Hello,

We are a small street-theatre company. We want a cart that rolls along slowly and writes poetry on the ground in dry sand, from text on our laptop, while the audience walks beside it. We need one for the coming festival season and about one a year after that. It is a middle-priced machine for us: sound parts that we can replace on tour, no luxury.

Letters should reach 400 mm in height, with strokes at least 10 mm wide, laid at 150 mm/s. It carries 10 kg of sieved sand, which should pour for at least 20 minutes. It must run for four hours, at about 100 W on average, on one of our 12 V, 52 Ah car batteries (207 x 175 x 175 mm, 13.5 kg). The laptop, 325 x 216 mm, rides along.

We play on paved squares and paths, in dry and dusty weather from 10 to 35 °C. The cart should write up a 5 % slope, stand on a 10 % slope with the power off, and follow bends down to 4 m radius. Please keep it within 1.2 m wide, 3 m long and 750 mm high, so that children can see over it, and within 80 kg without sand. Between shows we wheel or tow it by hand and lift it over steps. It travels in a van with a load floor 2 m long.

People stand close. One press, or a lost supply, must stop both the motion and the sand. Fingers must be kept out of the drives, and the sand container must stand a push of 100 N.

Your own small metal workshop would build it. One person will put it together, and there is no money for moulds or press tools for a single machine.

Kind regards

## Design

**1. What the pavement asks of the drive**

I size for the limits: 80 kg of cart and 10 kg of sand, 883 N in all. A 5 % slope takes 44 N, rolling at 3 % takes 26 N, and starting at 0.3 m/s² takes 27 N. The tyre must therefore push with 97 N. Standing on a 10 % slope takes 88 N.

**2. Two straight motions draw the letters**

The cart's own travel makes the strokes along the line, and a cross slide makes those across it. A swinging arm is simpler, but a 500 mm arm that covers 400 mm drifts 42 mm fore and aft in each stroke, and the whole cart would have to correct that.

The slide has 480 mm between buffers. Its limit switches act 15 mm before each end, which leaves 450 mm. The outlet is 410 mm ahead of the rear axle. The front wheels run ahead of the writing, and the rear tyres straddle it with 885 mm between their inner faces.

**3. A long cart that comes apart**

The wheelbase is 1,890 mm, on a boom of two 25 mm steel box tubes. A 2 m cart would fit the van whole, but the same overhangs would leave a wheelbase of about 1.2 m. Decision 4 shows why length helps. The boom is held to the frame by four M6 bolts, and its two supply leads have plugs. The parts are then about 1.10 m and 1.66 m long.

**4. One driven wheel, so that the cart can bend**

On a 4 m radius the outer rear wheel travels 28 % further than the inner one. A solid axle would scrub, and a differential adds play and cost. Both wheels therefore turn freely on a 20 mm C45 axle. A sprung 8 mm pin, 60 mm from the centre, locks the far one to a plate keyed to the axle. With the pin pulled, the cart is wheeled by hand and the motor stands still.

- At the 40 N m peak the pin carries 670 N, or 13 MPa in shear; even mild steel bears 136 MPa.
- With that pin pulled the motor's brake holds nothing. A second pin of the same kind, in the near wheel, therefore parks the cart: it drops into one of six holes in a plate screwed to the frame, within 190 mm of roll. The 88 N at the tyre, or 16 N m, puts 264 N on it. It is pulled again before the cart moves.
- The push acts 485 mm off centre, so the front wheels must resist 97 x 485 / 1,890 = 25 N sideways. A 1.2 m wheelbase would make it 39 N.

**5. Sixteen to one, without gears**

A 2.8 N m stepper drives through two toothed belts, 18 to 72 and 20 to 80 teeth. One stage would need a 288-tooth pulley, 458 mm across and larger than the wheel. With a tenth lost, the peak is 40 N m. I rate it at six tenths, 24 N m, which is 133 N at the tyre against the 97 N needed. A full step moves the cart 0.35 mm. A spring-applied 2 N m brake on the motor holds 178 N at the tyre.

**6. A slide that lives in dust**

Eight acetal V-wheels with sealed bearings run on two 20 x 40 mm aluminium rails. Greased round shafts would collect sand. The loaded carriage is about 14.5 kg. It needs 22 N to start at 1.5 m/s² and 7 N on a 5 % cross slope. A 1.9 N m stepper moves the belt 90 mm a turn and is rated at 75 N.

**7. Starting and stopping the sand**

An auger would meter the sand, but grit wears it. Flow through a small hole hardly depends on the depth above it, so a 5.5 mm orifice does the metering. The usual law for grains, 0.58 ρ √g (D - 1.4d)^2.5, gives 4 to 5 g/s with grains of 0.3 to 0.5 mm.

A shutter swings 2 mm below the orifice. At a 33° slope the sand's heap reaches 5.8 mm from the centre, and the blade reaches 9 mm, so the flow stops without a seal that could jam. A 20° swing clears the stream by about 9 mm. A spring shuts the blade when power fails.

**8. A low hopper**

Two spun aluminium shells, 300 mm across, enclose about 8 litres, and 10 kg needs 6.7. A steep cone would empty fully but stand taller. The shallow bowl keeps the lid's knob at 636 mm and holds back about 1.5 litres. A basket of 1 mm mesh in the filler stops larger grains.

**9. Steering that must be locked**

The front axle lies 168 mm ahead of the steering axis, so the wheels would swing round if left free. The 25 N from the drive and 15 N from a cross slope give 6.7 N m, or 122 N at the lock's 55 mm radius. An M8 clamp lever holds it: at 0.2 friction this takes 610 N of clamping, and 50 N by hand gives about 2,400 N. The range is 30° each way, set by hand on a scale. The battery sits above the front wheels and gives them grip.

**10. Electrics in a drum**

Two 8 mm aluminium discs carry the drive motor, the bearings and the electronics deck, inside two rolled shells. The unit is built on the bench, and slots in its cradles tension the second belt. A filtered fan cools it. The supply leads run inside the boom, and the gate's leads run in a drag chain. The stop button beside the laptop cuts the motor supply; the brake then closes and the spring shuts the gate.

**Making one**

- Frame, boom and fork: sawn box tube, bent round tube and laser-cut steel, TIG-welded in jigs and painted.
- Plates: laser-cut aluminium, with small holes drilled afterwards.
- Countershaft, kingpin, neck and spout: turned. The rear axle is sawn from bright bar.
- Hopper shells: spun, which needs only a simple mandrel.
- Belt guards: clear polycarbonate, cut flat and bent hot.
- Bought: motors, belts, most pulleys, bearings, wheels, drivers and converters.

**Putting it together and mending it**

1. Weld and coat the frame; fill the drum and screw it to its cradles.
2. Add side plates, axle, second belt, guards, parking plate and rear wheels.
3. Build the carriage on its rails, then fit the slide's motor, belt and drag chain.
4. Clamp in the hopper and fit the gate.
5. Bolt on the boom, head and fork, then the shelf and the battery.

The orifice unscrews through a slot in the skid. The drum's upper shell lifts off for the electronics.

**Check against the brief**

One change called for below, under the fingers, is not yet in the model that follows. It must be in it before a cart is released for use among people.

- Letters 400 mm: met, 450 mm.
- Strokes 10 mm: to be tested. At 150 mm/s, 5 g/s heaps to about 12 mm and 4 g/s to about 10 mm.
- 150 mm/s: takes 127 and 100 rpm of the motors; their torque there must be read from their curves.
- 10 kg and 20 minutes: the sand fits; 7.8 kg at 5 g/s gives 26 minutes, to be tested.
- Four hours at 100 W: 33 Ah of 52 Ah. I expect about 42 Ah at this current; to be tested, also at 10 °C.
- Battery and laptop: the laptop fits, on 335 x 222 mm of shelf. The battery fits if it has the B13 foot ledges that the hold-downs grip; to be asked.
- Writing up 5 %: 133 N against 97 N, if the motor's curve bears it out. Standing on 10 %: met by the brake with the drive pin in, and by the parking pin with it pulled; 264 N is 5 MPa in that pin's shear. The steering must be locked, since either hold is off centre and the front wheels resist 88 x 485 / 1,890 = 23 N sideways. Motor, brake and parking pin each rely on one tyre's grip, which is to be tested on loose sand.
- 4 m bends: met, 3.3 m. The driven wheel is off centre, so at 4 m letters stretch by 14 % or shrink by 11 % unless the laptop corrects them.
- Size: met, 1.09 x 2.70 x 0.64 m.
- 80 kg: estimates run from 64.5 to 72.4 kg; to be weighed.
- Van: met in length with the boom off, 1.66 m. Laid alongside, it needs a floor about 1.35 m wide; to be asked.
- Wheeling, towing and lifting: provided for by the two pulled pins, a tow socket and two lifting bows; to be tested. The battery hangs 1.7 m ahead of the bows, so the balance and the boom's root must be worked out first.
- Stop on a press or lost supply: provided for; to be tested. The slide has no brake: if friction and its motor's detent can't hold 14 N on a 10 % cross slope, it needs one.
- Fingers: missed. The drive belts are enclosed by a guard above and a pan below, but the slide's belt is open. A fixed guard must keep fingers from this belt, its pulleys and the carriage's wheels and buffers, with bellows to shut the slots in which the neck and the spout travel. How far its other openings must stand from them, so that a child's finger can't reach in, has to be worked out, and it adds some weight.
- 100 N push: up to 11 MPa in the neck, of about 240 MPa at yield, with the push at the filler; the bowl's welds are to be tested.
- Heat at 35 °C and dust: to be tested.
- Text from the laptop: the controller is fitted; the program that forms the letters is still to be chosen or written.
- One assembler: to be tried on the first cart.
- Cost: not costed; parts and hours must be priced before an order.

Other weak spots: the skid clears the ground by only 22 mm, and the laptop and grips are low for a standing adult. Over higher edges the cart must be lifted; if grips at 0.48 m or a keyboard below 0.4 m don't suit the company, the handles or the shelf's posts must be longer.

design.py (build123d, millimetres) builds the pieces and their assembly, and ends with product, the parts list, where each made piece names the folder of its shop programs. Its other words: bodies: what moves as one, the first standing still; joins: how the copies of a body hold; joints: a tree, each at 0 in the pose drawn; stops: copies that meet at the end of a range; couples: gears, screws, belts and cables; rolls: how it runs on the floor; springs: their two ends; cables: drawn only; order: each copy with the way it comes from, and how far; show: about six seconds of the product at work; along: threaded on before the wire is fixed; slings: cloth or cord fast to two bodies; carries: the load of its use; yearly: how many are made in a year; spec: the ratings, loads, sizes and flows of such a product; drives: what moves each axis; tools: tool points with their payload. Part 1 of 5:

FILE: design.py
"""A cart that writes a line of text on the ground in sand.

x runs across the cart, it drives toward -y, and the origin lies on the ground under the rear axle.
"""
from collections import namedtuple
from math import atan2, copysign, cos, degrees, hypot, pi, radians, sin, sqrt, tan

from build123d import *


# ---- Wheels and rear axle
WHEEL_D, TYRE_W, RIM_R, TRACK, HUB_LEN = 360, 85, 108, 970, 70
AXLE_Z = WHEEL_D / 2
AXLE_D, AXLE_KEY, DOG_KEY_LEN, PULLEY_KEY_LEN = 20, 6, 22, 28  # DIN 6885 A keys
HUB_IN, HUB_OUT = (TRACK - HUB_LEN) / 2, (TRACK + HUB_LEN) / 2
WEB_T, WEB_HOLES, WEB_HOLE_D, WEB_HOLE_R, NAVE_R, NAVE_LEN, NAVE_BORE = 3, 5, 28, 60, 23, 64, 28  # pressed steel wheel on ball bearings
# Both rear wheels turn freely on the axle. A pin in the far one drops into a dog plate and drives it; with the pin pulled, the cart is wheeled and the motor stands still
DOG_D, DOG_T, DOG_FACE, DOG_HUB_D, DOG_HUB_LEN, DOG_HOLES, DOG_SCREW = 140, 8, 12, 44, 24, 6, -16
DRIVE_PIN, PIN_STROKE, PLUNGER_THREAD, BOSS_D, BOSS_LEN, BOSS_FLATS, PLUNGER_WASHER_T = 8, 8, 16, 40, 20, 36, 3
# A second such pin, in the near wheel, drops into a plate on the frame and parks the cart; it is drawn pulled
PARK_X, PARK_BORE, PARK_SCREWS = HUB_IN + DOG_FACE - DOG_T, 60, [(y, z) for y in (-25, 25) for z in (-36, 36)]  # screws from the axle
AXLE_COLLAR_D, AXLE_COLLAR_LEN = 40, 15
END_GAP = 0.5  # a shaft ends short of its hub, so that the end screw clamps
FRONT_D, FRONT_TYRE, FRONT_TRACK, WHEELBASE, SPOKES = 356, 20, 164, 1890, 20
FRONT_HUB_LEN, FRONT_JOURNAL, FRONT_AXLE_D = 58, 12, 14
FRONT_Z = FRONT_D / 2
UCFL_PITCH, UCFL_FOOT, UCFL_IN, UCFL_OUT = 90, 11, 33.3, 2.3  # UCFL204 flange bearing

# ---- Frame
WALL, TUBE_R = 2, 3
FRAME_W, FRAME_H, FRAME_Z = 25, 40, 285
FRONT_Y, FRONT_HALF, RETURN_Y, FLARE = -500, 400, -242.5, 28
FRONT_MITRE, REAR_MITRE = (90 - FLARE) / 2, (90 + FLARE) / 2
FRONT_MID_Y = FRONT_Y + FRAME_W / 2
FRONT_CORNER = FRONT_HALF - FRAME_W / 2 * tan(radians(FRONT_MITRE))
REAR_CORNER = FRONT_CORNER + (RETURN_Y - FRONT_MID_Y) * tan(radians(FLARE))
SIDE_X, SIDE_H, SIDE_FROM, SIDE_TO = 405, 30, -470, 110
SIDE_IN, SIDE_OUT = SIDE_X - FRAME_W / 2, SIDE_X + FRAME_W / 2
SIDE_TOP = FRAME_Z - FRAME_H / 2
SIDE_Z = SIDE_TOP - SIDE_H / 2
BACK_Y, BACK_Z = 92.5, SIDE_TOP - SIDE_H - FRAME_W / 2  # the member behind the axle
SIDE_BOLT_Y, SIDE_BOLT_Z = (-435, -310, -190, -85), 248
PLATE_T, PLATE_TOP, PLATE_LOW, PLATE_FRONT, PLATE_REAR = 6, 260, 135, -495, 65
SMALL_TUBE, PLUG_HEAD, PLUG_DEPTH, PLUG_GRIP = 20, 3, 10, 0.08
Sleeve = namedtuple("Sleeve", "d wall length")  # welded through a box tube, so that a bolt doesn't crush it
FRAME_SLEEVE, SHELF_SLEEVE, SLEEVE_PLAY = Sleeve(10, 1.5, FRAME_W), Sleeve(8, 1, SMALL_TUBE), 0.1
# One bent tube a side is lifting bow and handle: straights, then the bend after each (+ turns upward)
HANDLE_D, HANDLE_R, HANDLE_START, HANDLE_RISE = 25, 100, (-360, 243), 63
HANDLE_STRAIGHTS, HANDLE_BENDS = (102, 124, 245, 145, 135), (-106, 43, 35, 19)
GRIP_D, GRIP_LEN = 30, 110

# ---- Boom, head and fork
BOOM_TUBE, BOOM_X, BOOM_LEN, BOOM_RISE, BOOM_TIE_AT = 25, 35, 1201, 2.5, 450
FLANGE_T, FLANGE_HALF, FLANGE_BOLT_X, FLANGE_BOLT_Z = 10, 75, 62, 10
GUSSET_T, GUSSET_LEN, GUSSET_TIP = 4, 90, 14
BOOM_SLEEVE = Sleeve(12, 1.5, BOOM_TUBE)
BOOM_BOLT_AT, BOOM_LEAD_AT, LEAD_HOLE = (1135, 1182), 1093, 15
HEAD_Y, HEAD_Z, HEAD_BACK, HEAD_W = -1722, 308, 92, 2 * BOOM_X - BOOM_TUBE
BORE, RACE, RACE_W, RACE_GAP, LIP, LIP_D = 15, 32, 9, 38, 4, 28  # a pair of 6002 bearings, in head and countershaft alike
SEAT_D, JOURNAL_D = RACE - 0.02, BORE + 0.01  # N7 and k5
SEAT_LEN = 2 * RACE_W + RACE_GAP
HOUSING_LEN = SEAT_LEN + LIP
COLLAR_D, COLLAR_LEN = 20, 6
SHIM = 0.5  # chosen on fitting, to fill the welded fork's jaw
KEEPER_T, KEEPER_LEN, KEEPER_SCREWS = 3, 38, ((-12, 30), (12, 30))
LOCK_R, LOCK_PAD, STEER = 55, 2, 30  # the steering's lock and range
QUADRANT_R, TICK_STEP, LEVER_LEN = 69, 5, 78  # the scale on the quadrant's rim and the lock's lever
LUG_TOP = HEAD_Z - COLLAR_LEN - SHIM
QUADRANT_Z = HEAD_Z + SEAT_LEN + COLLAR_LEN
TILLER_FROM, TILLER_TO, TILLER_Z = -1752, -2130, QUADRANT_Z - BOOM_TUBE / 2
LEG_X, LEG_ANGLE, BRACE_ANGLE, LEG_TAIL = 30, 45, 31, 24
HITCH_W, HITCH_Z, HITCH_LEN, HITCH_T, HITCH_PIN = 30, 311, 60, 3, 12
HITCH_MOUTH_W, HITCH_MOUTH_H, HITCH_MOUTH_R = 25, 14, 5  # takes a tow eye
BATTERY_Y, BATTERY_W, BATTERY_DEEP, BATTERY_H = -1895, 207, 175, 175  # EN 50342-2 size LB1
LEDGE, LEDGE_H, STEP_DEEP, STEP_H, LID_BAND, POST_X, POST_Y = 7, 10.5, 42, 158, 14, 77, -58  # B13 foot ledges
MINUS_POST, PLUS_POST = 17, 18.5  # EN 50342 posts at half height; their taper is left out
BARREL_Z, BARREL_END, POST_STUD, ISOLATOR_DROP = STEP_H + 8, 28, 12, 58
TRAY_T, TRAY_W, TRAY_DEEP, TRAY_LEN = 3, 190, 160, 210
MAT_FREE, MAT_T = 9, 6.5  # foam, as cut and as squeezed
TRAY_Z = QUADRANT_Z + PLATE_T
BATTERY_Z = TRAY_Z + TRAY_T + MAT_T
HOLD_LEG, HOLD_T, HOLD_LEN, HOLD_X, HOLD_Y = 20, 3, 80, 30, BATTERY_DEEP / 2 + 5
HOLD_SLEEVE = Sleeve(8, 1, HOLD_LEG - HOLD_T)  # the hold-down's bolts clamp through it

# ---- Drum and drive
DRUM_Y, DRUM_Z, DRUM_R, DRUM_HALF, SHELL_T, DISC_T, CRADLE_T = -90, 280, 115, 312, 1.5, 8, 4
DISC_R, DISC_IN = DRUM_R - SHELL_T, DRUM_HALF - DISC_T
SHELL_SWEEP, RIM_SCREWS = 179, (20, 90, 160)
SEAL_T, SEAL_LIP = 1.5, 5  # an H profile shuts each seam: its lips' thickness, and their reach in degrees
VENTS, VENT_LEN, VENT_W, VENT_X = range(66, 115, 8), 60, 4, -250
GROMMET_X, GROMMET_ANGLE, GROMMET_HOLE, GROMMET_SLIT = -275, 170, 14, 5
CRADLE_SCREWS, CRADLE_SLIDE = ((-82, -56), (0, -76), (82, -56)), 6  # from the drum's axis
HTD5, HTD3 = 5, 3  # belt pitches
MOTOR_TEETH, BRASS_TEETH, PINION_TEETH, AXLE_TEETH, SLIDE_TEETH = 18, 72, 20, 80, 30
FIRST_BELT, SECOND_BELT, COUNTER_ANGLE, BELT_T = 425, 600, 40, 1.5
GROOVE_D, GROOVE_SINK, GROOVE_TIP_R = 3.2, 0.56, 0.5  # HTD 5M groove, 2.16 deep
BRASS_W, BRASS_HOLES, BRASS_HOLE_D, BRASS_HOLE_R = 12, 6, 8, 32
BRASS_X, PINION_LEN, SHAFT_KEY, SHAFT_KEY_LEN = -321.5, 22.5, 5, 32
SECOND_X = BRASS_X - BRASS_W - 13  # middle of the second belt
HOUSING_D, HOUSING_PCD = 54, 43
Stepper = namedtuple("Stepper", "frame length square hole flange pilot shaft shaft_len")
NEMA34, NEMA23, NEMA17 = Stepper(86, 80, 69.6, 6.5, 10, 73, 14, 32), Stepper(57, 76, 47.14, 5.2, 5, 38.1, 6.35, 21), Stepper(42, 40, 31, 3, 4.5, 22, 5, 24)
BRAKE_D, BRAKE_LEN = 76, 40  # the spring-applied brake on the drive motor's tail


def pitch_d(teeth, pitch):
    return teeth * pitch / pi


def tip_r(teeth, pitch):
    """A toothed pulley's tips end a little inside its pitch circle."""
    return pitch_d(teeth, pitch) / 2 - {HTD5: 0.57, HTD3: 0.42}[pitch]


def centres(belt, small, large):
    """Centre distance of two pulleys of 5 mm pitch in a belt of stock length."""
    d, D = pitch_d(small, HTD5), pitch_d(large, HTD5)
    free = belt - pi * (d + D) / 2
    return (free + sqrt(free**2 - 2 * (D - d) ** 2)) / 4


FIRST_SPAN, SECOND_SPAN = centres(FIRST_BELT, MOTOR_TEETH, BRASS_TEETH), centres(SECOND_BELT, PINION_TEETH, AXLE_TEETH)
COUNTER_Y, COUNTER_Z = -SECOND_SPAN * cos(radians(COUNTER_ANGLE)), AXLE_Z + SECOND_SPAN * sin(radians(COUNTER_ANGLE))
MOTOR_Y = COUNTER_Y + FIRST_SPAN
REDUCTION = BRASS_TEETH / MOTOR_TEETH * AXLE_TEETH / PINION_TEETH
# A clear guard on the drum and a pan under the axle enclose both belts. Each rim is straights, each with the bend after it (outer radius, angle)
GUARD_T, GUARD_W, GUARD_OFF, PAN_OFF = 2, 43, 50, 50
GUARD_RUNS = ((90, 64, 90), (67, 136, 90), (18, 0, 0))
GUARD_Y, GUARD_PILLARS, PILLAR_STUD = COUNTER_Y - GUARD_RUNS[0][1], ((45, 53), (96, -5), (-90, -32)), 7
GUARD_X = -DRUM_HALF - GUARD_OFF
CHEEK_Y, CHEEK_Z = 14, 232  # the cheek shuts the guard's inner side behind the drum, from here rearward and upward
PAN_R, PAN_TOP, PAN_WRAP, PAN_NOTCH, PAN_DRAIN, PAN_PILLARS = 74, 15, 117, 24, 5, ((-80, -20), (40, -30))  # from the axle
PAN_RUNS = ((PAN_TOP, PAN_R, PAN_WRAP), ((PAN_TOP + PAN_R * sin(radians(PAN_WRAP))) / -cos(radians(PAN_WRAP)), 0, 0))
PAN_STUD = 10  # the pan's nuts lock by a nylon insert and are run up snug and dry, since thread locker cracks polycarbonate
PAN_X = PAN_OFF + GUARD_T - SIDE_OUT
PAN_W = GUARD_X + GUARD_W - PAN_X

# ---- Electrics on the deck in the drum
DECK_Z, DECK_T, DECK_W, DECK_LIP, DECK_LIP_W, DECK_R, DECK_SCREW_Y, DECK_SCREW_Z = 237, 5, 190, 29, 130, 8, 50, 218
Unit = namedtuple("Unit", "x y wide long high")  # place on the deck, from the drum's axis; a screw ear at each end of its length
DRIVERS = [Unit(x, 0, 34, 102, 75.5) for x in (-160, -118, -76)]
CONTROLLER, BOOSTER, LAPTOP_SUPPLY = Unit(0, 48, 110, 62, 26), Unit(125, -46, 100, 70, 38), Unit(115, 48, 74, 62, 32)
RELAY, BRAKE_RELAY, TERMINALS = Unit(195, 55, 28, 28, 30), Unit(-210, -45, 28, 28, 30), Unit(220, -35, 22, 84, 18)
EAR, EAR_T = 10, 3
BOARD_AT, BOARD_L, BOARD_W, BOARD_T, BOARD_INSET, PILLAR = (0, -50), 110, 80, 1.6, 5, 8
BOARD_PLUGS = {"power": (47, 14), "controller": (-22, 32), "drive": (-49, 13), "slide": (-49, -4), "gate": (-49, -21),
               "near limit": (-32, -34), "far limit": (-15, -34), "gate shut": (2, -34), "stop": (19, -34)}
FAN_AT, FAN_W, FAN_T, FAN_SQUARE, FILTER_T = (0, 65), 60, 25, 50, 6
METER_AT, PANEL_HOLE, GLAND_Z = (-68, 32), 22.5, -18
SUPPLY_GLAND, SLIDE_GLAND = (-75, GLAND_Z), (-45, GLAND_Z)  # M20 for the 11 mm supply cable, M16 for the slide's 7 mm lead
SMALL_GLANDS = [*[(y, GLAND_Z) for y in (-20, 5, 30, 55)], (65, 32)]  # M12, to 6.5 mm: gate motor, three sensors, stop button

# ---- Shelf and laptop
SHELF_Y, SHELF_Z, SHELF_SLOPE, SHELF_W, SHELF_DEEP, SHELF_T = 66, 376, 22, 335, 242, 12
ARM_X, ARM_FROM, ARM_LEN, ARM_BOLTS = 110, 10, 205, (70, 190)
SHELF_LEDGE, SHELF_LEDGE_H, SHELF_LEDGE_LEN, LEDGE_SCREWS = 20, 10, 300, (-120, 0, 120)
STOP_BOX, STOP_BOX_H, STOP_BOX_FOOT, STOP_BOX_SCREWS, STOP_EAR = 68, 53, 10, ((-25, 25), (25, -25)), 80  # the stop button stands on an ear beside the laptop
STOP_AT = (SHELF_W + STOP_EAR) / 2, 80
LAPTOP_W, LAPTOP_DEEP, LAPTOP_T, LID_LEN, LID_T, LID_OPEN, KNUCKLE = 325, 216, 18, 200, 8, 130, 5

# ---- Cross slide
NOZZLE_Y, CARRIAGE_X, STROKE = -410, -142, 480  # the stroke is what the frame leaves room for
RAIL_W, RAIL_H, RAIL_Z, RAIL_OFF, RAIL_PORT = 20, 40, 213, 56, 4.2  # 20 x 40 V-slot rail
FRONT_RAIL_Y, REAR_RAIL_Y = NOZZLE_Y - RAIL_OFF, NOZZLE_Y + RAIL_OFF
RAIL_TOP, RAIL_LOW, SLOT_LIP = RAIL_Z + RAIL_H / 2, RAIL_Z - RAIL_H / 2, 1.8
V_R, V_W, V_X, V_Z, ECCENTRIC = 12, 11, 45, RAIL_H / 2 + 10.38, 0.8
CAR_HALF, CAR_H, CAR_GAP = 60, 94, 70
SPACER_LEN = RAIL_OFF - V_W / 2 - CAR_GAP / 2 - PLATE_T
BLOCK_Z, BLOCK_H, BLOCK_LEN, JAW_LEN, JAW_W, SLIT = 228, 40, 32, 26, 66, 2
BLOCK_SCREWS, PINCH_Y = [(x, z) for x in (-24, -9) for z in (-12, 12)], 26
PULLEY_X, BELT_Z, SLIDE_BELT_W, SLIDE_BELT_T = 445, RAIL_Z - 10, 9, 1.1
BELT_SHIFT = 1.5  # the pulleys stand forward of the rail's middle, so that the rear run clears the carriage
BELT_Y, UNDER_Z, UNDER_SCREWS = FRONT_RAIL_Y - BELT_SHIFT, 179, (-10, 10)  # belt clamp and chain bracket are screwed on under the rails
BELT_SCREWS, GRIPPER_T, GRIPPER_H, BELT_POST_D = [(x, z) for x in (-9, 9) for z in (-8, 8)], 3, 26, 10
BELT_POST_LEN = RAIL_OFF + BELT_SHIFT + round(tip_r(SLIDE_TEETH, HTD3), 1) - GRIPPER_T - CAR_GAP / 2 - PLATE_T
GRIPPER_TEETH, TOOTH_W, TOOTH_DEEP = 10, 2, 1.2
MOUNT_FROM, MOUNT_SCREWS, MOTOR_PLATE_T = 350, (362, 395), 8
BUFFER_T, STOP_LEN, STOP_W, STOP_H, STOP_BACK, STOP_PITCH, BUFFER_Z = 3, 30, 35, 30, 8, 15, 6.5
STOP_X = STROKE / 2 + CAR_HALF + BUFFER_T + STOP_LEN / 2
STOP_REACH = RAIL_OFF - CAR_GAP / 2 - PLATE_T / 2
SENSOR_LEN, SENSOR_GAP = 45, 1.2  # each switches at 3, and is set by its thread
OVERTRAVEL, SENSOR_PLATE_T = 15, 5  # a carriage plate passes under each limit sensor so far before it meets the buffer
SENSOR_X = STROKE / 2 + CAR_HALF - OVERTRAVEL
CHAIN_Y, CHAIN_W, CHAIN_H, CHAIN_R, CHAIN_PITCH, CHAIN_END, CHAIN_LOOP, CHAIN_TAB = -290, 30, 20, 50, 42, 270, 70, 20
THIN, THIN_R, CHAIN_TRAY_LEN, CHAIN_SCREWS, BRACKET_W, BRACKET_H = 2, 2, 300, (-7, 7), 40, 18
CHAIN_TOP = SIDE_TOP + THIN + CHAIN_H / 2
CHAIN_LOW = CHAIN_TOP - 2 * CHAIN_R
BRACKET_Z, GLIDE_Z = CHAIN_LOW + CHAIN_H / 2 + THIN, CHAIN_LOW - CHAIN_H / 2
GLIDE_W, GLIDE_FLANGE, GLIDE_LIP, GLIDE_LIP_W, GLIDE_SCREWS, GLIDE_DROP = 44, 15, 22, 34, (-9, 9), 14  # the shelf under the chain's moving run
MOTOR_PLUG_Y, MOTOR_PLUG_SCREWS = -483, (240, 253)
SOCKET_X, SOCKET_LEN, SOCKET_W, SOCKET_T, SOCKET_SCREWS = 200, 46, 34, 15, (18, 38)
POLE_D, POLE_LEN, POLE_IN, POLE_Z = 10, 40, 12, 8  # the supply leads' plugs
TIE_BASE, TIE_UP, TIE_BORE = 19, 9, 11.6

# ---- Hopper and gate
HOPPER_R, HOPPER_T = 150, 2
DOME_ARCS, BOWL_ARCS = ((60, 40), (260, 22), (20, 28)), ((48, 52), (240, 19), (60, 19))  # inside radius and angle, from the rim inward
FILLER_HOLE, FILLER_H, FILLER_BORE, SIEVE_Z, THROAT = 80, 8, 77, 1.5, 54
SIEVE_D, SIEVE_T, SIEVE_DEEP = 76, 0.8, 35  # its 1 mm mesh passes grains under a fifth of the orifice and half of the shutter's gap
NECK_LEN, NECK_TOP, NECK_LOW, NECK_LAND, SHANK_D, SHANK_LEN, NECK_BORE = 167, 60, 44, 22, 36, 53, 25
CUP_D, CUP_H = 82, 8
NECK_SPIGOT = CUP_H + HOPPER_T
NECK_Z = BLOCK_Z + BLOCK_H / 2
SPOUT_D, SPOUT_LEN, SPOUT_BORE, SPOUT_THREAD, TIP_THREAD, FINE = 25, 145, 12, 20, 16, 1.5
SPOUT_SEAT, SPOUT_FLAT, SPOUT_FLAT_W = 22, 1, 6  # the gate bracket lies against a shoulder, and its set screw stands in a flat
ORIFICE, ORIFICE_LEN, ORIFICE_D, ORIFICE_FLATS = 5.5, 14, 20, 17  # 4 to 5 g of dry sand a second
TIP_Z = NECK_Z - SHANK_LEN - SPOUT_LEN - ORIFICE_LEN
# The gap above the shutter is wider than two grains, so none jams; the sand's own heap on the blade stops the flow
GATE_R, GATE_OPEN, GATE_Z, GATE_T, SHUTTER_T, SHUTTER_W, SHUTTER_GAP, SHUTTER_HUB = 60, 20, 56, 10, 2, 18, 2, 19
SHUTTER_Z = TIP_Z - SHUTTER_GAP
PIN_R, PIN_D, PIN_LEN, ANCHOR_R, ANCHOR_SPAN, GATE_SENSOR, FLAG_W = 35, 4, 35, 32, 38, (-4, -33), 10
SPRING_D, SPRING_WIRE, SPRING_FITTED, SPRING_FREE, SPRING_COILS = 6, 0.5, 34, 24.5, 28
SKID_T, SKID_OFF, SKID_SLOT, SKID_PILLARS = 4, 30, 24, ((52, -22), (52, 40), (-18, 38), (-24, -30))

# ---- Holes
PITCH = {3: 0.5, 4: 0.7, 5: 0.8, 6: 1, 8: 1.25, 10: 1.5, 12: 1.75}
CLEAR = {3: 3.4, 4: 4.5, 5: 5.5, 6: 6.6, 8: 9, 10: 11}
POINT = 1 / tan(radians(59))  # height of a drill's point, a unit of radius
X, Y, Z = Vector(1, 0, 0), Vector(0, 1, 0), Vector(0, 0, 1)
BOTH = (-1, 1)


def on(at, z=Z, x=None):
    """The place whose origin is at, and whose z and x axes point as given."""
    return Location(Plane(at, x_dir=x, z_dir=z))


def polar(r, angle):
    return r * cos(radians(angle)), r * sin(radians(angle))


def square(side):
    return [(a * side / 2, b * side / 2) for a in BOTH for b in BOTH]


def hole(at, along, d, depth, **more):
    return {"at": list(at), "along": list(along), "d": d, "depth": depth, **more}


def tapped(at, along, m, thread, pitch=None, through=False):
    """A thread so long; the drill goes three pitches deeper, and a through tap two pitches past the wall."""
    p = pitch or PITCH[m]
    thread += 2 * p * through
    return hole(at, along, round(m - p + 0.01, 1), thread + 3 * p + m / 4, tap=m, tap_depth=thread, **({"pitch": pitch} if pitch else {}))


def drilled(holes):
    """Drills, reams, taps and countersinks the part that is being built."""
    for h in holes:
        r = h.get("ream", h["d"]) / 2
        side = [(r, h["depth"] - r * POINT), (0, h["depth"]), (0, -1)]
        if "tap" in h:
            side += [(h["tap"] / 2, -1), (h["tap"] / 2, h["tap_depth"]), (r, h["tap_depth"])]
        elif "countersink" in h:
            side += [(h["countersink"] / 2 + 1, -1), (r, h["countersink"] / 2 - r)]
        else:
            side += [(r, -1)]
        across = Plane(h["at"], z_dir=h["along"])
        with BuildSketch(Plane(h["at"], x_dir=across.x_dir, z_dir=-across.y_dir)) as section:
            Polygon(*side[::-1], align=None)
        revolve(section.sketch, Axis(h["at"], h["along"]), mode=Mode.SUBTRACT)


def turned(outer, inner=(), mode=Mode.ADD):
    """Revolves an outside and a bore, each (r, z) with z rising; a third number is the radius of the arc that leads there."""
    points = [*outer, *(inner[::-1] if inner else [(0, outer[-1][1]), (0, outer[0][1])])]
    with BuildSketch(Plane.XZ) as section:
        with BuildLine():
            for a, b in zip(points, points[1:] + points[:1]):
                if len(b) == 3:
                    RadiusArc(a[:2], b[:2], -b[2])
                elif a[:2] != b:
                    Line(a[:2], b)
        make_face()
    revolve(section.sketch, Axis.Z, mode=mode)


def rod(d, z0, z1, mode=Mode.ADD, at=(0, 0)):
    with Locations((*at, (z0 + z1) / 2)):
        Cylinder(d / 2, abs(z1 - z0), mode=mode)


def slab(x0, x1, y0, y1, z0, z1, mode=Mode.ADD):
    with Locations(((x0 + x1) / 2, (y0 + y1) / 2, (z0 + z1) / 2)):
        Box(abs(x1 - x0), abs(y1 - y0), abs(z1 - z0), mode=mode)


def prism(outline, z0, z1, mode=Mode.ADD):
    """Extrudes a sketch that lies in XY from z0 to z1."""
    extrude(Pos(0, 0, z0) * outline, z1 - z0, dir=Z, mode=mode)


def hexagon(across, z0, z1):
    with BuildSketch() as outline:
        RegularPolygon(across / 2, 6, major_radius=False)
    prism(outline.sketch, z0, z1)


def flats(across, d, z0, z1):
    """Two flats for a spanner, on a round of diameter d."""
    for s in BOTH:
        slab(-d, d, s * across / 2, s * d, z0, z1, Mode.SUBTRACT)


def rounded_box(w, h, r, z0, z1, mode=Mode.ADD, at=(0, 0)):
    with BuildSketch() as outline:
        with Locations(at):
            RectangleRounded(w, h, r)
    prism(outline.sketch, z0, z1, mode)


# ======== Sawn box tube. Each lies along its x; w is along y, and a mitre leans the cut across w.
Cut = namedtuple("Cut", "w h start end start_mitre end_mitre holes", defaults=(0, 0, ()))


def across_y(x, z, w, d):
    return hole((x, -w / 2, z), Y, d, w + d)


def sleeve_seat(at, along, sleeve):
    """Both walls are drilled and chamfered for a weld that is dressed flush."""
    return [hole(Vector(at) - along * s * sleeve.length / 2, along * s, sleeve.d + SLEEVE_PLAY, 8, countersink=sleeve.d + 3) for s in BOTH]


FLANGE_BOLTS = [(a * FLANGE_BOLT_X, b * FLANGE_BOLT_Z) for a in BOTH for b in BOTH]
FRONT_MEMBER = Cut(FRAME_W, FRAME_H, -FRONT_CORNER, FRONT_CORNER, FRONT_MITRE, -FRONT_MITRE,
                   [h for x, z in FLANGE_BOLTS for h in sleeve_seat((x, 0, z), Y, FRAME_SLEEVE)] + [across_y(s * BOOM_X, 0, FRAME_W, LEAD_HOLE) for s in BOTH])
FLARE_MEMBER = Cut(FRAME_W, FRAME_H, 0, (RETURN_Y - FRONT_MID_Y) / cos(radians(FLARE)), FRONT_MITRE, -REAR_MITRE)
RETURN_MEMBER = Cut(FRAME_W, FRAME_H, 0, REAR_CORNER - SIDE_IN, REAR_MITRE)
SIDE_MEMBER = Cut(FRAME_W, SIDE_H, 0, SIDE_TO - SIDE_FROM, holes=[h for y in SIDE_BOLT_Y for h in sleeve_seat((y - SIDE_FROM, 0, SIDE_BOLT_Z - SIDE_Z), Y, FRAME_SLEEVE)])
CROSS_MEMBER = Cut(FRAME_W, SIDE_H, -SIDE_IN, SIDE_IN)
BACK_MEMBER = Cut(FRAME_W, FRAME_W, -SIDE_OUT, SIDE_OUT)
ARM_UNDERSIDE = SHELF_Z - (SHELF_T + SMALL_TUBE) / cos(radians(SHELF_SLOPE)) - (BACK_Y - SHELF_Y) * tan(radians(SHELF_SLOPE))
SHELF_POST = Cut(SMALL_TUBE, SMALL_TUBE, 0, ARM_UNDERSIDE - BACK_Z - FRAME_W / 2, 0, -SHELF_SLOPE)
SHELF_ARM = Cut(SMALL_TUBE, SMALL_TUBE, 0, ARM_LEN, holes=[h for s in ARM_BOLTS for h in sleeve_seat((s - ARM_FROM, 0, 0), Z, SHELF_SLEEVE)])
BOOM_MEMBER = Cut(BOOM_TUBE, BOOM_TUBE, 0, BOOM_LEN, -BOOM_RISE, 0,
                  [h for s in BOOM_BOLT_AT for h in sleeve_seat((s, 0, 0), Z, BOOM_SLEEVE)] + [hole((BOOM_LEAD_AT, BOOM_TUBE / 2, 0), -Y, GROMMET_HOLE, 10)])
BOOM_TIE = Cut(SMALL_TUBE, SMALL_TUBE, -HEAD_W / 2, HEAD_W / 2)
TILLER = Cut(BOOM_TUBE, BOOM_TUBE, 0, TILLER_FROM - TILLER_TO)
FORK_POST = Cut(SMALL_TUBE, SMALL_TUBE, 0, TILLER_Z - BOOM_TUBE / 2 - LUG_TOP)
AXLE_HOLE = [hole((0, 0, SMALL_TUBE / 2), -Z, FRONT_AXLE_D - 0.5, SMALL_TUBE + FRONT_AXLE_D, ream=FRONT_AXLE_D + SLEEVE_PLAY)]
FORK_LEG = Cut(SMALL_TUBE, SMALL_TUBE, -LEG_TAIL, (LUG_TOP - PLATE_T - FRONT_Z) / sin(radians(LEG_ANGLE)), 0, LEG_ANGLE - 90, AXLE_HOLE)
BRACE = Cut(SMALL_TUBE, SMALL_TUBE, -LEG_TAIL, (-WHEELBASE - TILLER_TO) / cos(radians(BRACE_ANGLE)), 0, -BRACE_ANGLE, AXLE_HOLE)
HITCH_SOCKET = Cut(HITCH_W, HITCH_W, 0, HITCH_LEN)


def box_tube(cut):
    with BuildPart() as p:
        with BuildSketch(Plane.YZ.offset(cut.start - cut.w)):
            RectangleRounded(cut.w, cut.h, TUBE_R)
            RectangleRounded(cut.w - 2 * WALL, cut.h - 2 * WALL, TUBE_R - WALL, mode=Mode.SUBTRACT)
        extrude(amount=cut.end - cut.start + 2 * cut.w)
        split(bisect_by=Plane((cut.start, 0, 0), z_dir=(*polar(1, -cut.start_mitre), 0)), keep=Keep.TOP)
        split(bisect_by=Plane((cut.end, 0, 0), z_dir=(*polar(1, -cut.end_mitre), 0)), keep=Keep.BOTTOM)
        drilled(cut.holes)
    return p.part


def make_front_member():
    return box_tube(FRONT_MEMBER)


def make_flare_member():
    return box_tube(FLARE_MEMBER)


def make_return_member():
    return box_tube(RETURN_MEMBER)


def make_side_member():
    return box_tube(SIDE_MEMBER)


def make_cross_member():
    return box_tube(CROSS_MEMBER)


def make_back_member():
    return box_tube(BACK_MEMBER)


def make_shelf_post():
    return box_tube(SHELF_POST)


def make_shelf_arm():
    return box_tube(SHELF_ARM)


def make_boom_tube():
    return box_tube(BOOM_MEMBER)


def make_boom_tie():
    return box_tube(BOOM_TIE)


def make_tiller():
    return box_tube(TILLER)


def make_fork_post():
    return box_tube(FORK_POST)


def make_fork_leg():
    return box_tube(FORK_LEG)


def make_brace():
    return box_tube(BRACE)


def hitch_mouth():
    with BuildSketch() as s:
        RectangleRounded(HITCH_MOUTH_H, HITCH_MOUTH_W, HITCH_MOUTH_R)
    return s.sketch


def make_hitch_socket():
    with BuildPart() as p:
        add(box_tube(HITCH_SOCKET))
        extrude(on((HITCH_LEN / 2, 0, 0), Y, X) * hitch_mouth(), HITCH_W, mode=Mode.SUBTRACT)
    return p.part


def crush_sleeve(sleeve):
    with BuildPart() as p:
        Cylinder(sleeve.d / 2, sleeve.length)
        Hole(sleeve.d / 2 - sleeve.wall)
    return p.part


def make_frame_sleeve():
    return crush_sleeve(FRAME_SLEEVE)


def make_boom_sleeve():
    return crush_sleeve(BOOM_SLEEVE)


def make_shelf_sleeve():
    return crush_sleeve(SHELF_SLEEVE)


def make_hold_down_sleeve():
    return crush_sleeve(HOLD_SLEEVE)


def handle_path():
    """The handle's centre line in its own plane, from the foot of the bow."""
    with BuildLine() as path:
        at, heading = Vector(0, 0), HANDLE_RISE
        for straight, bend in zip(HANDLE_STRAIGHTS, (*HANDLE_BENDS, 0)):
            at = PolarLine(at, straight, heading) @ 1
            if bend:
                at = JernArc(at, polar(1, heading), HANDLE_R, bend) @ 1
                heading += bend
    return path.wire()


def make_handle():
    with BuildPart() as p:
        with BuildSketch(Plane((0, 0, 0), x_dir=Z, z_dir=(*polar(1, HANDLE_RISE), 0))):
            Circle(HANDLE_D / 2)
            Circle(HANDLE_D / 2 - WALL, mode=Mode.SUBTRACT)
        sweep(path=handle_path())
    return p.part


# ======== Cut plate. Each flat is drawn in XY; its small and tapped holes are drilled afterwards.
def plate(flat, thickness, holes=()):
    with BuildPart() as p:
        prism(flat, 0, thickness)
        drilled(holes)
    return p.part


def down(points, t, d, **more):
    return [hole((*at, t), -Z, d, t + d / 2 + 1, **more) for at in points]


def tapped_down(points, t, m, pitch=None):
    return [tapped((*at, t), -Z, m, t, pitch, through=True) for at in points]


def side_plate_flat():
    """Carries an axle bearing and the rails' ends; its origin is the axle. The belt runs through the notches beside the front rail."""
    tongue, notch, foot, slot = RAIL_W / 2, BELT_Z + 9, RAIL_LOW + 1, 16
    corners = [(PLATE_FRONT, PLATE_TOP), (PLATE_FRONT, notch), (FRONT_RAIL_Y - tongue, notch), (FRONT_RAIL_Y - tongue, foot), (FRONT_RAIL_Y + tongue, foot),
               (FRONT_RAIL_Y + tongue, notch), (FRONT_RAIL_Y + 34, notch), (FRONT_RAIL_Y + 34, AXLE_Z), (-330, PLATE_LOW), (PLATE_REAR, PLATE_LOW), (PLATE_REAR, PLATE_TOP)]
    with BuildSketch() as s:
        Polygon(*[(y, z - AXLE_Z) for y, z in corners], align=None)
        fillet(s.vertices(), 3)
        SlotCenterPoint((0, -AXLE_Z / 2), (0, 0), 2 * slot, mode=Mode.SUBTRACT)
        with Locations([(y, SIDE_BOLT_Z - AXLE_Z) for y in SIDE_BOLT_Y]):
            Circle(CLEAR[6] / 2, mode=Mode.SUBTRACT)
        with GridLocations(UCFL_PITCH, 0, 2, 1):
            Circle(CLEAR[10] / 2, mode=Mode.SUBTRACT)
    return s.sketch


RAIL_SCREWS = [(y, RAIL_Z + s * RAIL_W / 2) for y in (FRONT_RAIL_Y, REAR_RAIL_Y) for s in BOTH]
GLIDE_BOLTS = [(CHAIN_Y + y, GLIDE_Z - GLIDE_DROP) for y in GLIDE_SCREWS]
SIDE_PLATE_HOLES = (down([*[(y, z - AXLE_Z) for y, z in RAIL_SCREWS], *PAN_PILLARS], PLATE_T, CLEAR[5]) + down([(y, z - AXLE_Z) for y, z in GLIDE_BOLTS], PLATE_T, CLEAR[4])
                    + tapped_down([(MOTOR_PLUG_Y, z - AXLE_Z) for z in MOTOR_PLUG_SCREWS], PLATE_T, 4) + tapped_down(PARK_SCREWS, PLATE_T, 5))


def make_side_plate():
    return plate(side_plate_flat(), PLATE_T, SIDE_PLATE_HOLES)


def cradle_flat():
    """Spans from the cross member to the back member and carries one end of the drum, which slides in its slots to tension the second belt"""
    front, rear = RETURN_Y + FRAME_W / 2 - DRUM_Y, BACK_Y - FRAME_W / 2 - DRUM_Y
    side, back, low = SIDE_Z - DRUM_Z, BACK_Z - DRUM_Z, AXLE_Z + PAN_TOP - DRUM_Z
    with BuildSketch() as s:
        Polygon((front, side + 11), (front, side - 11), (-108, low), (rear, low), (rear, back + 9), (135, -40), (-95, -40), (-115, side + 11), align=None)
        fillet(s.vertices().filter_by(lambda v: front + 1 < v.X < rear - 1), 20)
        with Locations(*CRADLE_SCREWS):
            SlotCenterToCenter(CRADLE_SLIDE, CLEAR[6], mode=Mode.SUBTRACT)
    return s.sketch


def make_cradle():
    return plate(cradle_flat(), CRADLE_T)


def parking_plate_flat():
    """Stands off the near side plate, round the axle; its x is up. The parking pin drops into any of its outer holes"""
    with BuildSketch() as s:
        Circle(DOG_D / 2)
        Circle(PARK_BORE / 2, mode=Mode.SUBTRACT)
    return s.sketch


PARKING_PLATE_HOLES = (down([polar(WEB_HOLE_R, k * 360 / DOG_HOLES) for k in range(DOG_HOLES)], DOG_T, DRIVE_PIN - 0.2, ream=DRIVE_PIN + 0.1, countersink=DRIVE_PIN + 1.5)
                       + down([(z, y) for y, z in PARK_SCREWS], DOG_T, CLEAR[5], countersink=11.2))


def make_parking_plate():
    return plate(parking_plate_flat(), DOG_T, PARKING_PLATE_HOLES)


def boom_flange_flat():
    with BuildSketch() as s:
        RectangleRounded(2 * FLANGE_HALF, FRAME_H, 3)
        with GridLocations(2 * BOOM_X, 0, 2, 1):
            Circle(LEAD_HOLE / 2 + 0.25, mode=Mode.SUBTRACT)
    return s.sketch


BOOM_FLANGE_HOLES = down(FLANGE_BOLTS, FLANGE_T, CLEAR[6])


def make_boom_flange():
    return plate(boom_flange_flat(), FLANGE_T, BOOM_FLANGE_HOLES)


def boom_gusset_flat():
    """Stiffens a boom tube's root, for when the cart is carried by its bows"""
    root, rise = FRAME_H / 2 - 1, GUSSET_LEN * tan(radians(BOOM_RISE))
    with BuildSketch() as s:
        Polygon((0, -root), (0, root), (-GUSSET_LEN, rise + GUSSET_TIP / 2), (-GUSSET_LEN, rise - GUSSET_TIP / 2), align=None)
        fillet(s.vertices().group_by(Axis.X)[0], 4)
    return s.sketch


def make_boom_gusset():
    return plate(boom_gusset_flat(), GUSSET_T)


def socket_pad_flat():
    """Gives the supply socket's screws their thread"""
    with BuildSketch() as s:
        with Locations((SOCKET_LEN / 2, 0)):
            RectangleRounded(SOCKET_LEN, SOCKET_W - 6, 3)
    return s.sketch


SOCKET_PAD_HOLES = tapped_down([(x, 0) for x in SOCKET_SCREWS], PLATE_T, 4)


def make_socket_pad():
    return plate(socket_pad_flat(), PLATE_T, SOCKET_PAD_HOLES)


KINGPIN_HOLE = down([(0, 0)], PLATE_T, BORE - 0.5, ream=BORE)


def quadrant_flat():
    """The fork's upper lug: the lock's stud stands in its arc, whose ends stop the steering, its rim is notched as a scale, and its tongue carries the battery tray."""
    tongue, reach = 20, BATTERY_Y - HEAD_Y - TRAY_DEEP / 2
    slot = CLEAR[8]
    sweep_to = STEER - degrees((slot - 8) / 2 / LOCK_R)
    with BuildSketch() as s:
        with BuildLine():
            rim = CenterArc((0, 0), QUADRANT_R, 45, 90)
            Polyline(rim @ 1, (-tongue, -20), (-tongue, reach), (tongue, reach), (tongue, -20), rim @ 0)
        make_face()
        fillet(s.vertices(), 8)
        with BuildLine(mode=Mode.PRIVATE):
            arc = CenterArc((0, 0), LOCK_R, 90 - sweep_to, 2 * sweep_to)
        SlotArc(arc, slot, mode=Mode.SUBTRACT)
        for angle in range(-STEER, STEER + 1, TICK_STEP):
            with PolarLocations(QUADRANT_R, 1, 90 + angle):
                RegularPolygon(1.5 if angle else 2.5, 4, mode=Mode.SUBTRACT)
    return s.sketch


def make_quadrant():
    return plate(quadrant_flat(), PLATE_T, KINGPIN_HOLE)


def fork_lug_flat():
    half = LEG_X + SMALL_TUBE / 2 + 5
    with BuildSketch() as s:
        Polygon((-14, 18), (-half, -20), (-half, -64), (half, -64), (half, -20), (14, 18), align=None)
        fillet(s.vertices(), 6)
    return s.sketch


def make_fork_lug():
    return plate(fork_lug_flat(), PLATE_T, KINGPIN_HOLE)


def hitch_plate_flat():
    with BuildSketch() as s:
        RectangleRounded(HITCH_W, HITCH_W, TUBE_R)
        Circle(HITCH_PIN / 2 + 0.25, mode=Mode.SUBTRACT)
    return s.sketch


def make_hitch_plate():
    return plate(hitch_plate_flat(), HITCH_T)


def folded(corners, thickness, radius, width):
    """A bent sheet from the corners of its outer face, in XZ, turning left; it is so wide along y."""
    with BuildSketch(Plane.XZ) as section:
        with BuildLine():
            FilletPolyline(*corners, radius=radius + thickness)
            offset(amount=thickness, side=Side.LEFT)
        make_face()
    extrude(section.sketch, width / 2, both=True)


HOLD_SCREWS = [(a * HOLD_X, b * HOLD_Y) for a in BOTH for b in BOTH]


def battery_tray_flat():
    with BuildSketch() as s:
        Rectangle(TRAY_W, TRAY_DEEP)
        Rectangle(HOLD_LEN + 4, TRAY_LEN)
        fillet(s.vertices(), 6)
        with Locations(*HOLD_SCREWS):
            Circle(CLEAR[5] / 2, mode=Mode.SUBTRACT)
    return s.sketch


def make_battery_tray():
    return plate(battery_tray_flat(), TRAY_T)


def battery_mat_flat():
    """Presses the battery's feet up against the hold-downs"""
    with BuildSketch() as s:
        RectangleRounded(TRAY_W - 4, TRAY_DEEP - 4, 6)
    return s.sketch


def make_battery_mat():
    return plate(battery_mat_flat(), MAT_FREE)


HOLD_DOWN_HOLES = [hole((s * HOLD_X, HOLD_LEG / 2, 0), Z, CLEAR[5], HOLD_T + 4) for s in BOTH]


def make_hold_down():
    """An angle that stands on the tray and reaches over the battery's foot."""
    with BuildPart() as p:
        slab(-HOLD_LEN / 2, HOLD_LEN / 2, 0, HOLD_LEG, 0, HOLD_T)
        slab(-HOLD_LEN / 2, HOLD_LEN / 2, 0, HOLD_T, 0, HOLD_LEG)
        drilled(HOLD_DOWN_HOLES)
    return p.part


# ======== Drum. The discs' x is the cart's y, their origin the drum's axis.
COUNTER_AT, MOTOR_AT = (COUNTER_Y - DRUM_Y, COUNTER_Z - DRUM_Z), (MOTOR_Y - DRUM_Y, COUNTER_Z - DRUM_Z)
HOUSING_SCREWS = square(HOUSING_PCD / sqrt(2))
DECK_SCREWS = [(s * DECK_SCREW_Y, DECK_SCREW_Z - DRUM_Z) for s in BOTH]
RIM_ANGLES = [a + half for half in (0, 180) for a in RIM_SCREWS]


def shifted(points, by):
    return [(x + by[0], y + by[1]) for x, y in points]


DISC_HOLES = (tapped_down(CRADLE_SCREWS, DISC_T, 6) + tapped_down(DECK_SCREWS, DISC_T, 5)
              + [tapped((*polar(DISC_R, a), DISC_T / 2), (*polar(-1, a), 0), 4, 8) for a in RIM_ANGLES])
DRIVE_DISC_HOLES = DISC_HOLES + down(shifted(HOUSING_SCREWS, COUNTER_AT), DISC_T, CLEAR[5]) + tapped_down(GUARD_PILLARS, DISC_T, 5)
PANEL_DISC_HOLES = (DISC_HOLES + down(shifted(square(FAN_SQUARE), FAN_AT), DISC_T, CLEAR[4])
                    + tapped_down([SUPPLY_GLAND], DISC_T, 20, FINE) + tapped_down([SLIDE_GLAND], DISC_T, 16, FINE) + tapped_down(SMALL_GLANDS, DISC_T, 12, FINE))


def drive_disc_flat():
    """The NEMA 34 motor (69.6 square, 73 pilot) slides in slots to tension the first belt."""
    slide = 4
    with BuildSketch() as s:
        Circle(DISC_R)
        with Locations(COUNTER_AT):
            Circle(LIP_D / 2, mode=Mode.SUBTRACT)
        with Locations(MOTOR_AT):
            SlotCenterToCenter(slide, NEMA34.pilot + 0.3, mode=Mode.SUBTRACT)
            with Locations(*square(NEMA34.square)):
                SlotCenterToCenter(slide, CLEAR[6], mode=Mode.SUBTRACT)
    return s.sketch


def make_drive_disc():
    return plate(drive_disc_flat(), DISC_T, DRIVE_DISC_HOLES)


def panel_disc_flat():
    """Takes the fan, the voltmeter (22.5 panel hole) and the glands"""
    with BuildSketch() as s:
        Circle(DISC_R)
        with Locations(FAN_AT):
            Circle(FAN_W / 2 - 3, mode=Mode.SUBTRACT)
        with Locations(METER_AT):
            Circle(PANEL_HOLE / 2, mode=Mode.SUBTRACT)
    return s.sketch


def make_panel_disc():
    return plate(panel_disc_flat(), DISC_T, PANEL_DISC_HOLES)


def rim_path(runs, inward=0):
    """A rim's outer face, or a line so far inside it; its first bend begins at the origin."""
    with BuildLine() as path:
        at, heading = Vector(-runs[0][0], inward), 0
        for straight, radius, angle in runs:
            at = PolarLine(at, straight, heading) @ 1
            if angle:
                at = JernArc(at, polar(1, heading), radius - inward, angle) @ 1
                heading += angle
    return path.wire()


def bent_rim(runs, width):
    outer, inner = rim_path(runs), rim_path(runs, GUARD_T)
    with BuildPart() as p:
        with BuildSketch(Plane.XZ):
            with BuildLine():
                add([outer, inner])
                for end in (0, 1):
                    Line(outer @ end, inner @ end)
            make_face()
        extrude(amount=width / 2, both=True)
    return p.part


def rim_outline(runs):
    path = rim_path(runs)
    with BuildSketch() as s:
        with BuildLine():
            add(path)
            Line(path @ 1, path @ 0)
        make_face()
    return s.sketch


def make_guard_rim():
    return bent_rim(GUARD_RUNS, GUARD_W)


def guard_face_flat():
    """Its x is up from the countershaft's height, its y rearward; the countershaft's end screw stands in its larger hole"""
    with BuildSketch() as s:
        add(rim_outline(GUARD_RUNS))
        with Locations((0, COUNTER_Y - GUARD_Y)):
            Circle(7, mode=Mode.SUBTRACT)
        with Locations([(DRUM_Z + z - COUNTER_Z, DRUM_Y + y - GUARD_Y) for y, z in GUARD_PILLARS]):
            Circle(CLEAR[5] / 2, mode=Mode.SUBTRACT)
    return s.sketch


def make_guard_face():
    return plate(guard_face_flat(), GUARD_T)


def guard_cheek_flat():
    with BuildSketch() as s:
        add(rim_outline(GUARD_RUNS))
        with Locations((CHEEK_Z - COUNTER_Z, CHEEK_Y - GUARD_Y)):
            Rectangle(DRUM_R, DRUM_R, align=Align.MIN, mode=Mode.INTERSECT)
    return s.sketch


def make_guard_cheek():
    return plate(guard_cheek_flat(), GUARD_T)


def make_pan_rim():
    return bent_rim(PAN_RUNS, PAN_W)


def pan_side_flat():
    """Its x is down from the axle's height, its y forward; it is notched for the axle, and drained at its lowest point"""
    with BuildSketch() as s:
        add(rim_outline(PAN_RUNS))
        SlotCenterPoint((-PAN_TOP, PAN_R), (0, PAN_R), PAN_NOTCH, mode=Mode.SUBTRACT)
        with Locations([(-z, PAN_R - y) for y, z in PAN_PILLARS]):
            Circle(CLEAR[5] / 2, mode=Mode.SUBTRACT)
        with Locations((PAN_R - GUARD_T - PAN_DRAIN / 2 - 0.5, PAN_R)):
            Circle(PAN_DRAIN / 2, mode=Mode.SUBTRACT)
    return s.sketch


def make_pan_side():
    return plate(pan_side_flat(), GUARD_T)


SEAM = (180 - SHELL_SWEEP) / 2
# Openings of a half shell: along the drum, degrees from its first edge, length, width
SHELL_SCREWS = [(s * (DRUM_HALF - DISC_T / 2), a - SEAM, CLEAR[4], CLEAR[4]) for s in BOTH for a in RIM_SCREWS]
# A slit from the grommet to the edge lets the hood come off the laptop's leads
HOOD_OPENINGS = SHELL_SCREWS + [(GROMMET_X, GROMMET_ANGLE - SEAM, GROMMET_HOLE, GROMMET_HOLE), (GROMMET_X, SHELL_SWEEP - 3, GROMMET_SLIT, 24)]
TUB_OPENINGS = SHELL_SCREWS + [(VENT_X, a - SEAM, VENT_LEN, VENT_W) for a in VENTS]


def opening(length, width):
    with BuildSketch() as s:
        if length == width:
            Circle(width / 2)
        else:
            SlotOverall(max(length, width), min(length, width), rotation=90 * (width > length))
    return s.sketch


def half_shell(openings):
    with BuildPart() as p:
        with BuildSketch(Plane.XZ):
            with Locations((0, -DRUM_R + SHELL_T / 2)):
                Rectangle(2 * DRUM_HALF, SHELL_T)
        revolve(axis=Axis.X, revolution_arc=SHELL_SWEEP)
        for x, angle, length, width in openings:
            outward = Vector(0, *polar(1, angle - 90))
            extrude(on(X * x + outward * DRUM_R, outward, X) * opening(length, width), 2 * SHELL_T, both=True, mode=Mode.SUBTRACT)
    return p.part


def make_hood():
    return half_shell(HOOD_OPENINGS)


def make_tub():
    return half_shell(TUB_OPENINGS)


def ears(unit):
    return [(unit.x, unit.y + s * (unit.long + EAR) / 2) for s in BOTH]


UNIT_SCREWS = [at for unit in (*DRIVERS, CONTROLLER, BOOSTER, LAPTOP_SUPPLY, RELAY, BRAKE_RELAY, TERMINALS) for at in ears(unit)]
BOARD_HOLES = [(a * (BOARD_L / 2 - BOARD_INSET), b * (BOARD_W / 2 - BOARD_INSET)) for a in BOTH for b in BOTH]
BOARD_SCREWS = shifted(BOARD_HOLES, BOARD_AT)
DECK_HOLES = tapped_down([(x, -y) for x, y in UNIT_SCREWS], DECK_T, 4) + tapped_down([(x, -y) for x, y in BOARD_SCREWS], DECK_T, 3)
DECK_END = DISC_IN - 2 * (DECK_R + DECK_T)  # the full width stops short of the bends
DECK_LIP_HOLES = [hole((s * DISC_IN, y, DECK_Z - DECK_SCREW_Z), X * -s, CLEAR[5], DECK_T + 3) for s in BOTH for y, _ in DECK_SCREWS]


def make_deck():
    """Heat sink and floor of the electrics; it is made upside down, its lips pointing up"""
    with BuildPart() as p:
        folded([(-DISC_IN, DECK_LIP), (-DISC_IN, 0), (DISC_IN, 0), (DISC_IN, DECK_LIP)], DECK_T, DECK_R, DECK_LIP_W)
        slab(-DECK_END, DECK_END, -DECK_W / 2, DECK_W / 2, 0, DECK_T)
        drilled(DECK_LIP_HOLES + DECK_HOLES)
    return p.part


def make_buffer_board():
    """Buffers the controller's step and direction lines, and brings the sensors' 12 V down to 5 V"""
    with BuildPart() as p:
        with BuildSketch():
            Rectangle(BOARD_L, BOARD_W)
            with Locations(*BOARD_HOLES):
                Circle(1.6, mode=Mode.SUBTRACT)
        extrude(amount=BOARD_T)
    return p.part


# ======== Turned pieces. A profile is (outside, bore), each a list of (r, z) with z rising.
EDGE = 0.4


def bush(outside, bore, length, c=EDGE):
    R, r = outside / 2, bore / 2
    return [(R - c, 0), (R, c), (R, length - c), (R - c, length)], [(r + c, 0), (r, c), (r, length - c), (r + c, length)]


def round_piece(profile, holes=()):
    with BuildPart() as p:
        turned(*profile)
        drilled(holes)
    return p.part


INNER_SPACER = bush(COLLAR_D, BORE + 0.2, RACE_GAP)
OUTER_SPACER = bush(RACE - 0.1, LIP_D, RACE_GAP)
HEAD_COLLAR = bush(COLLAR_D, BORE + 0.2, COLLAR_LEN)
SHAFT_COLLAR = bush(COLLAR_D, BORE + 0.2, -DISC_IN - BRASS_X)
WHEEL_SPACER = bush(10, 5.2, SPACER_LEN)
PARKING_SPACER = bush(12, CLEAR[5], PARK_X - SIDE_OUT - PLATE_T)
BELT_POST = bush(BELT_POST_D, 4.2, BELT_POST_LEN)
HUB_WASHER_T, END_CAP_T = 4, 3
HUB_WASHER = bush(36, CLEAR[8], HUB_WASHER_T)
END_CAP = bush(26, CLEAR[6], END_CAP_T)
LOCK_WASHER = bush(24, 8.5, LOCK_PAD, 0.2)


def make_inner_spacer():
    return round_piece(INNER_SPACER)


def make_outer_spacer():
    return round_piece(OUTER_SPACER)


def make_head_collar():
    return round_piece(HEAD_COLLAR)

def make_shaft_collar():
    return round_piece(SHAFT_COLLAR)


def make_belt_post():
    return round_piece(BELT_POST)


def make_wheel_spacer():
    return round_piece(WHEEL_SPACER)


def make_parking_spacer():
    return round_piece(PARKING_SPACER)


def make_hub_washer():
    return round_piece(HUB_WASHER)


def make_end_cap():
    return round_piece(END_CAP)


def make_lock_washer():
    return round_piece(LOCK_WASHER)


BEARING_HOUSING = (bush(HOUSING_D, 0, HOUSING_LEN, 1)[0],
                   [(LIP_D / 2, 0), (LIP_D / 2, LIP), (SEAT_D / 2, LIP), (SEAT_D / 2, HOUSING_LEN - 0.5), (RACE / 2 + 0.5, HOUSING_LEN)])
HOUSING_HOLES = [tapped((*at, HOUSING_LEN), -Z, 5, 10) for at in HOUSING_SCREWS]


def make_bearing_housing():
    """Both 6002 bearings go in from the open end, which the drive disc then closes"""
    return round_piece(BEARING_HOUSING, HOUSING_HOLES)


SHAFT_HEAD = 3
SHAFT_LEN = SEAT_LEN + (-DISC_IN - BRASS_X) + BRASS_W + PINION_LEN - END_GAP
SHAFT_KEY_AT = SEAT_LEN + (-DISC_IN - BRASS_X) + SHAFT_KEY_LEN / 2
COUNTERSHAFT = ([(COLLAR_D / 2 - EDGE, -SHAFT_HEAD), (COLLAR_D / 2, EDGE - SHAFT_HEAD), (COLLAR_D / 2, 0), (JOURNAL_D / 2, 0), (JOURNAL_D / 2, SEAT_LEN),
                 (BORE / 2 - 0.015, SEAT_LEN + 1), (BORE / 2 - 0.015, SHAFT_LEN - 0.5), (BORE / 2 - 0.5, SHAFT_LEN)], [])
COUNTERSHAFT_HOLES = [tapped((0, 0, SHAFT_LEN), -Z, 6, 11)]


def key_depth(width):
    """DIN 6885: how deep a key sits in its shaft."""
    return width / 2 + 0.5


def keyseat(d, width, length, at):
    """A closed keyseat on the +x side of a shaft that stands along z."""
    with BuildSketch(Plane((d / 2, 0, at), x_dir=Z, z_dir=X)) as seat:
        SlotOverall(length, width)
    extrude(seat.sketch, key_depth(width), both=True, mode=Mode.SUBTRACT)


def keyway_to(d, width):
    return d / 2 + width - key_depth(width) + 0.3


def keyed_bore(d, width, z0, z1):
    rod(d, z0, z1, Mode.SUBTRACT)
    slab(0, keyway_to(d, width), -width / 2, width / 2, z0, z1, Mode.SUBTRACT)


def make_countershaft():
    with BuildPart() as p:
        turned(*COUNTERSHAFT)
        drilled(COUNTERSHAFT_HOLES)
        keyseat(BORE, SHAFT_KEY, SHAFT_KEY_LEN, SHAFT_KEY_AT)
    return p.part


AXLE_PULLEY_HUB = 6  # from the belt's middle to the hub's
AXLE_KEYS = [(HUB_IN - DOG_HUB_LEN / 2, DOG_KEY_LEN), (SECOND_X + AXLE_PULLEY_HUB, PULLEY_KEY_LEN)]
AXLE_HOLES = [tapped((0, 0, s * HUB_OUT), Z * -s, 8, 18) for s in BOTH]


def make_rear_axle():
    """The hub washers seat on its ends; collar and dog plate are then pushed out against the wheels' bearings and locked, so no thrust reaches the frame."""
    with BuildPart() as p:
        rod(AXLE_D, -HUB_OUT, HUB_OUT)
        drilled(AXLE_HOLES)
        for at, length in AXLE_KEYS:
            keyseat(AXLE_D, AXLE_KEY, length, at)
    return p.part


DOG_BORE, DOG_RECESS = AXLE_D + 0.04, NAVE_R + 3
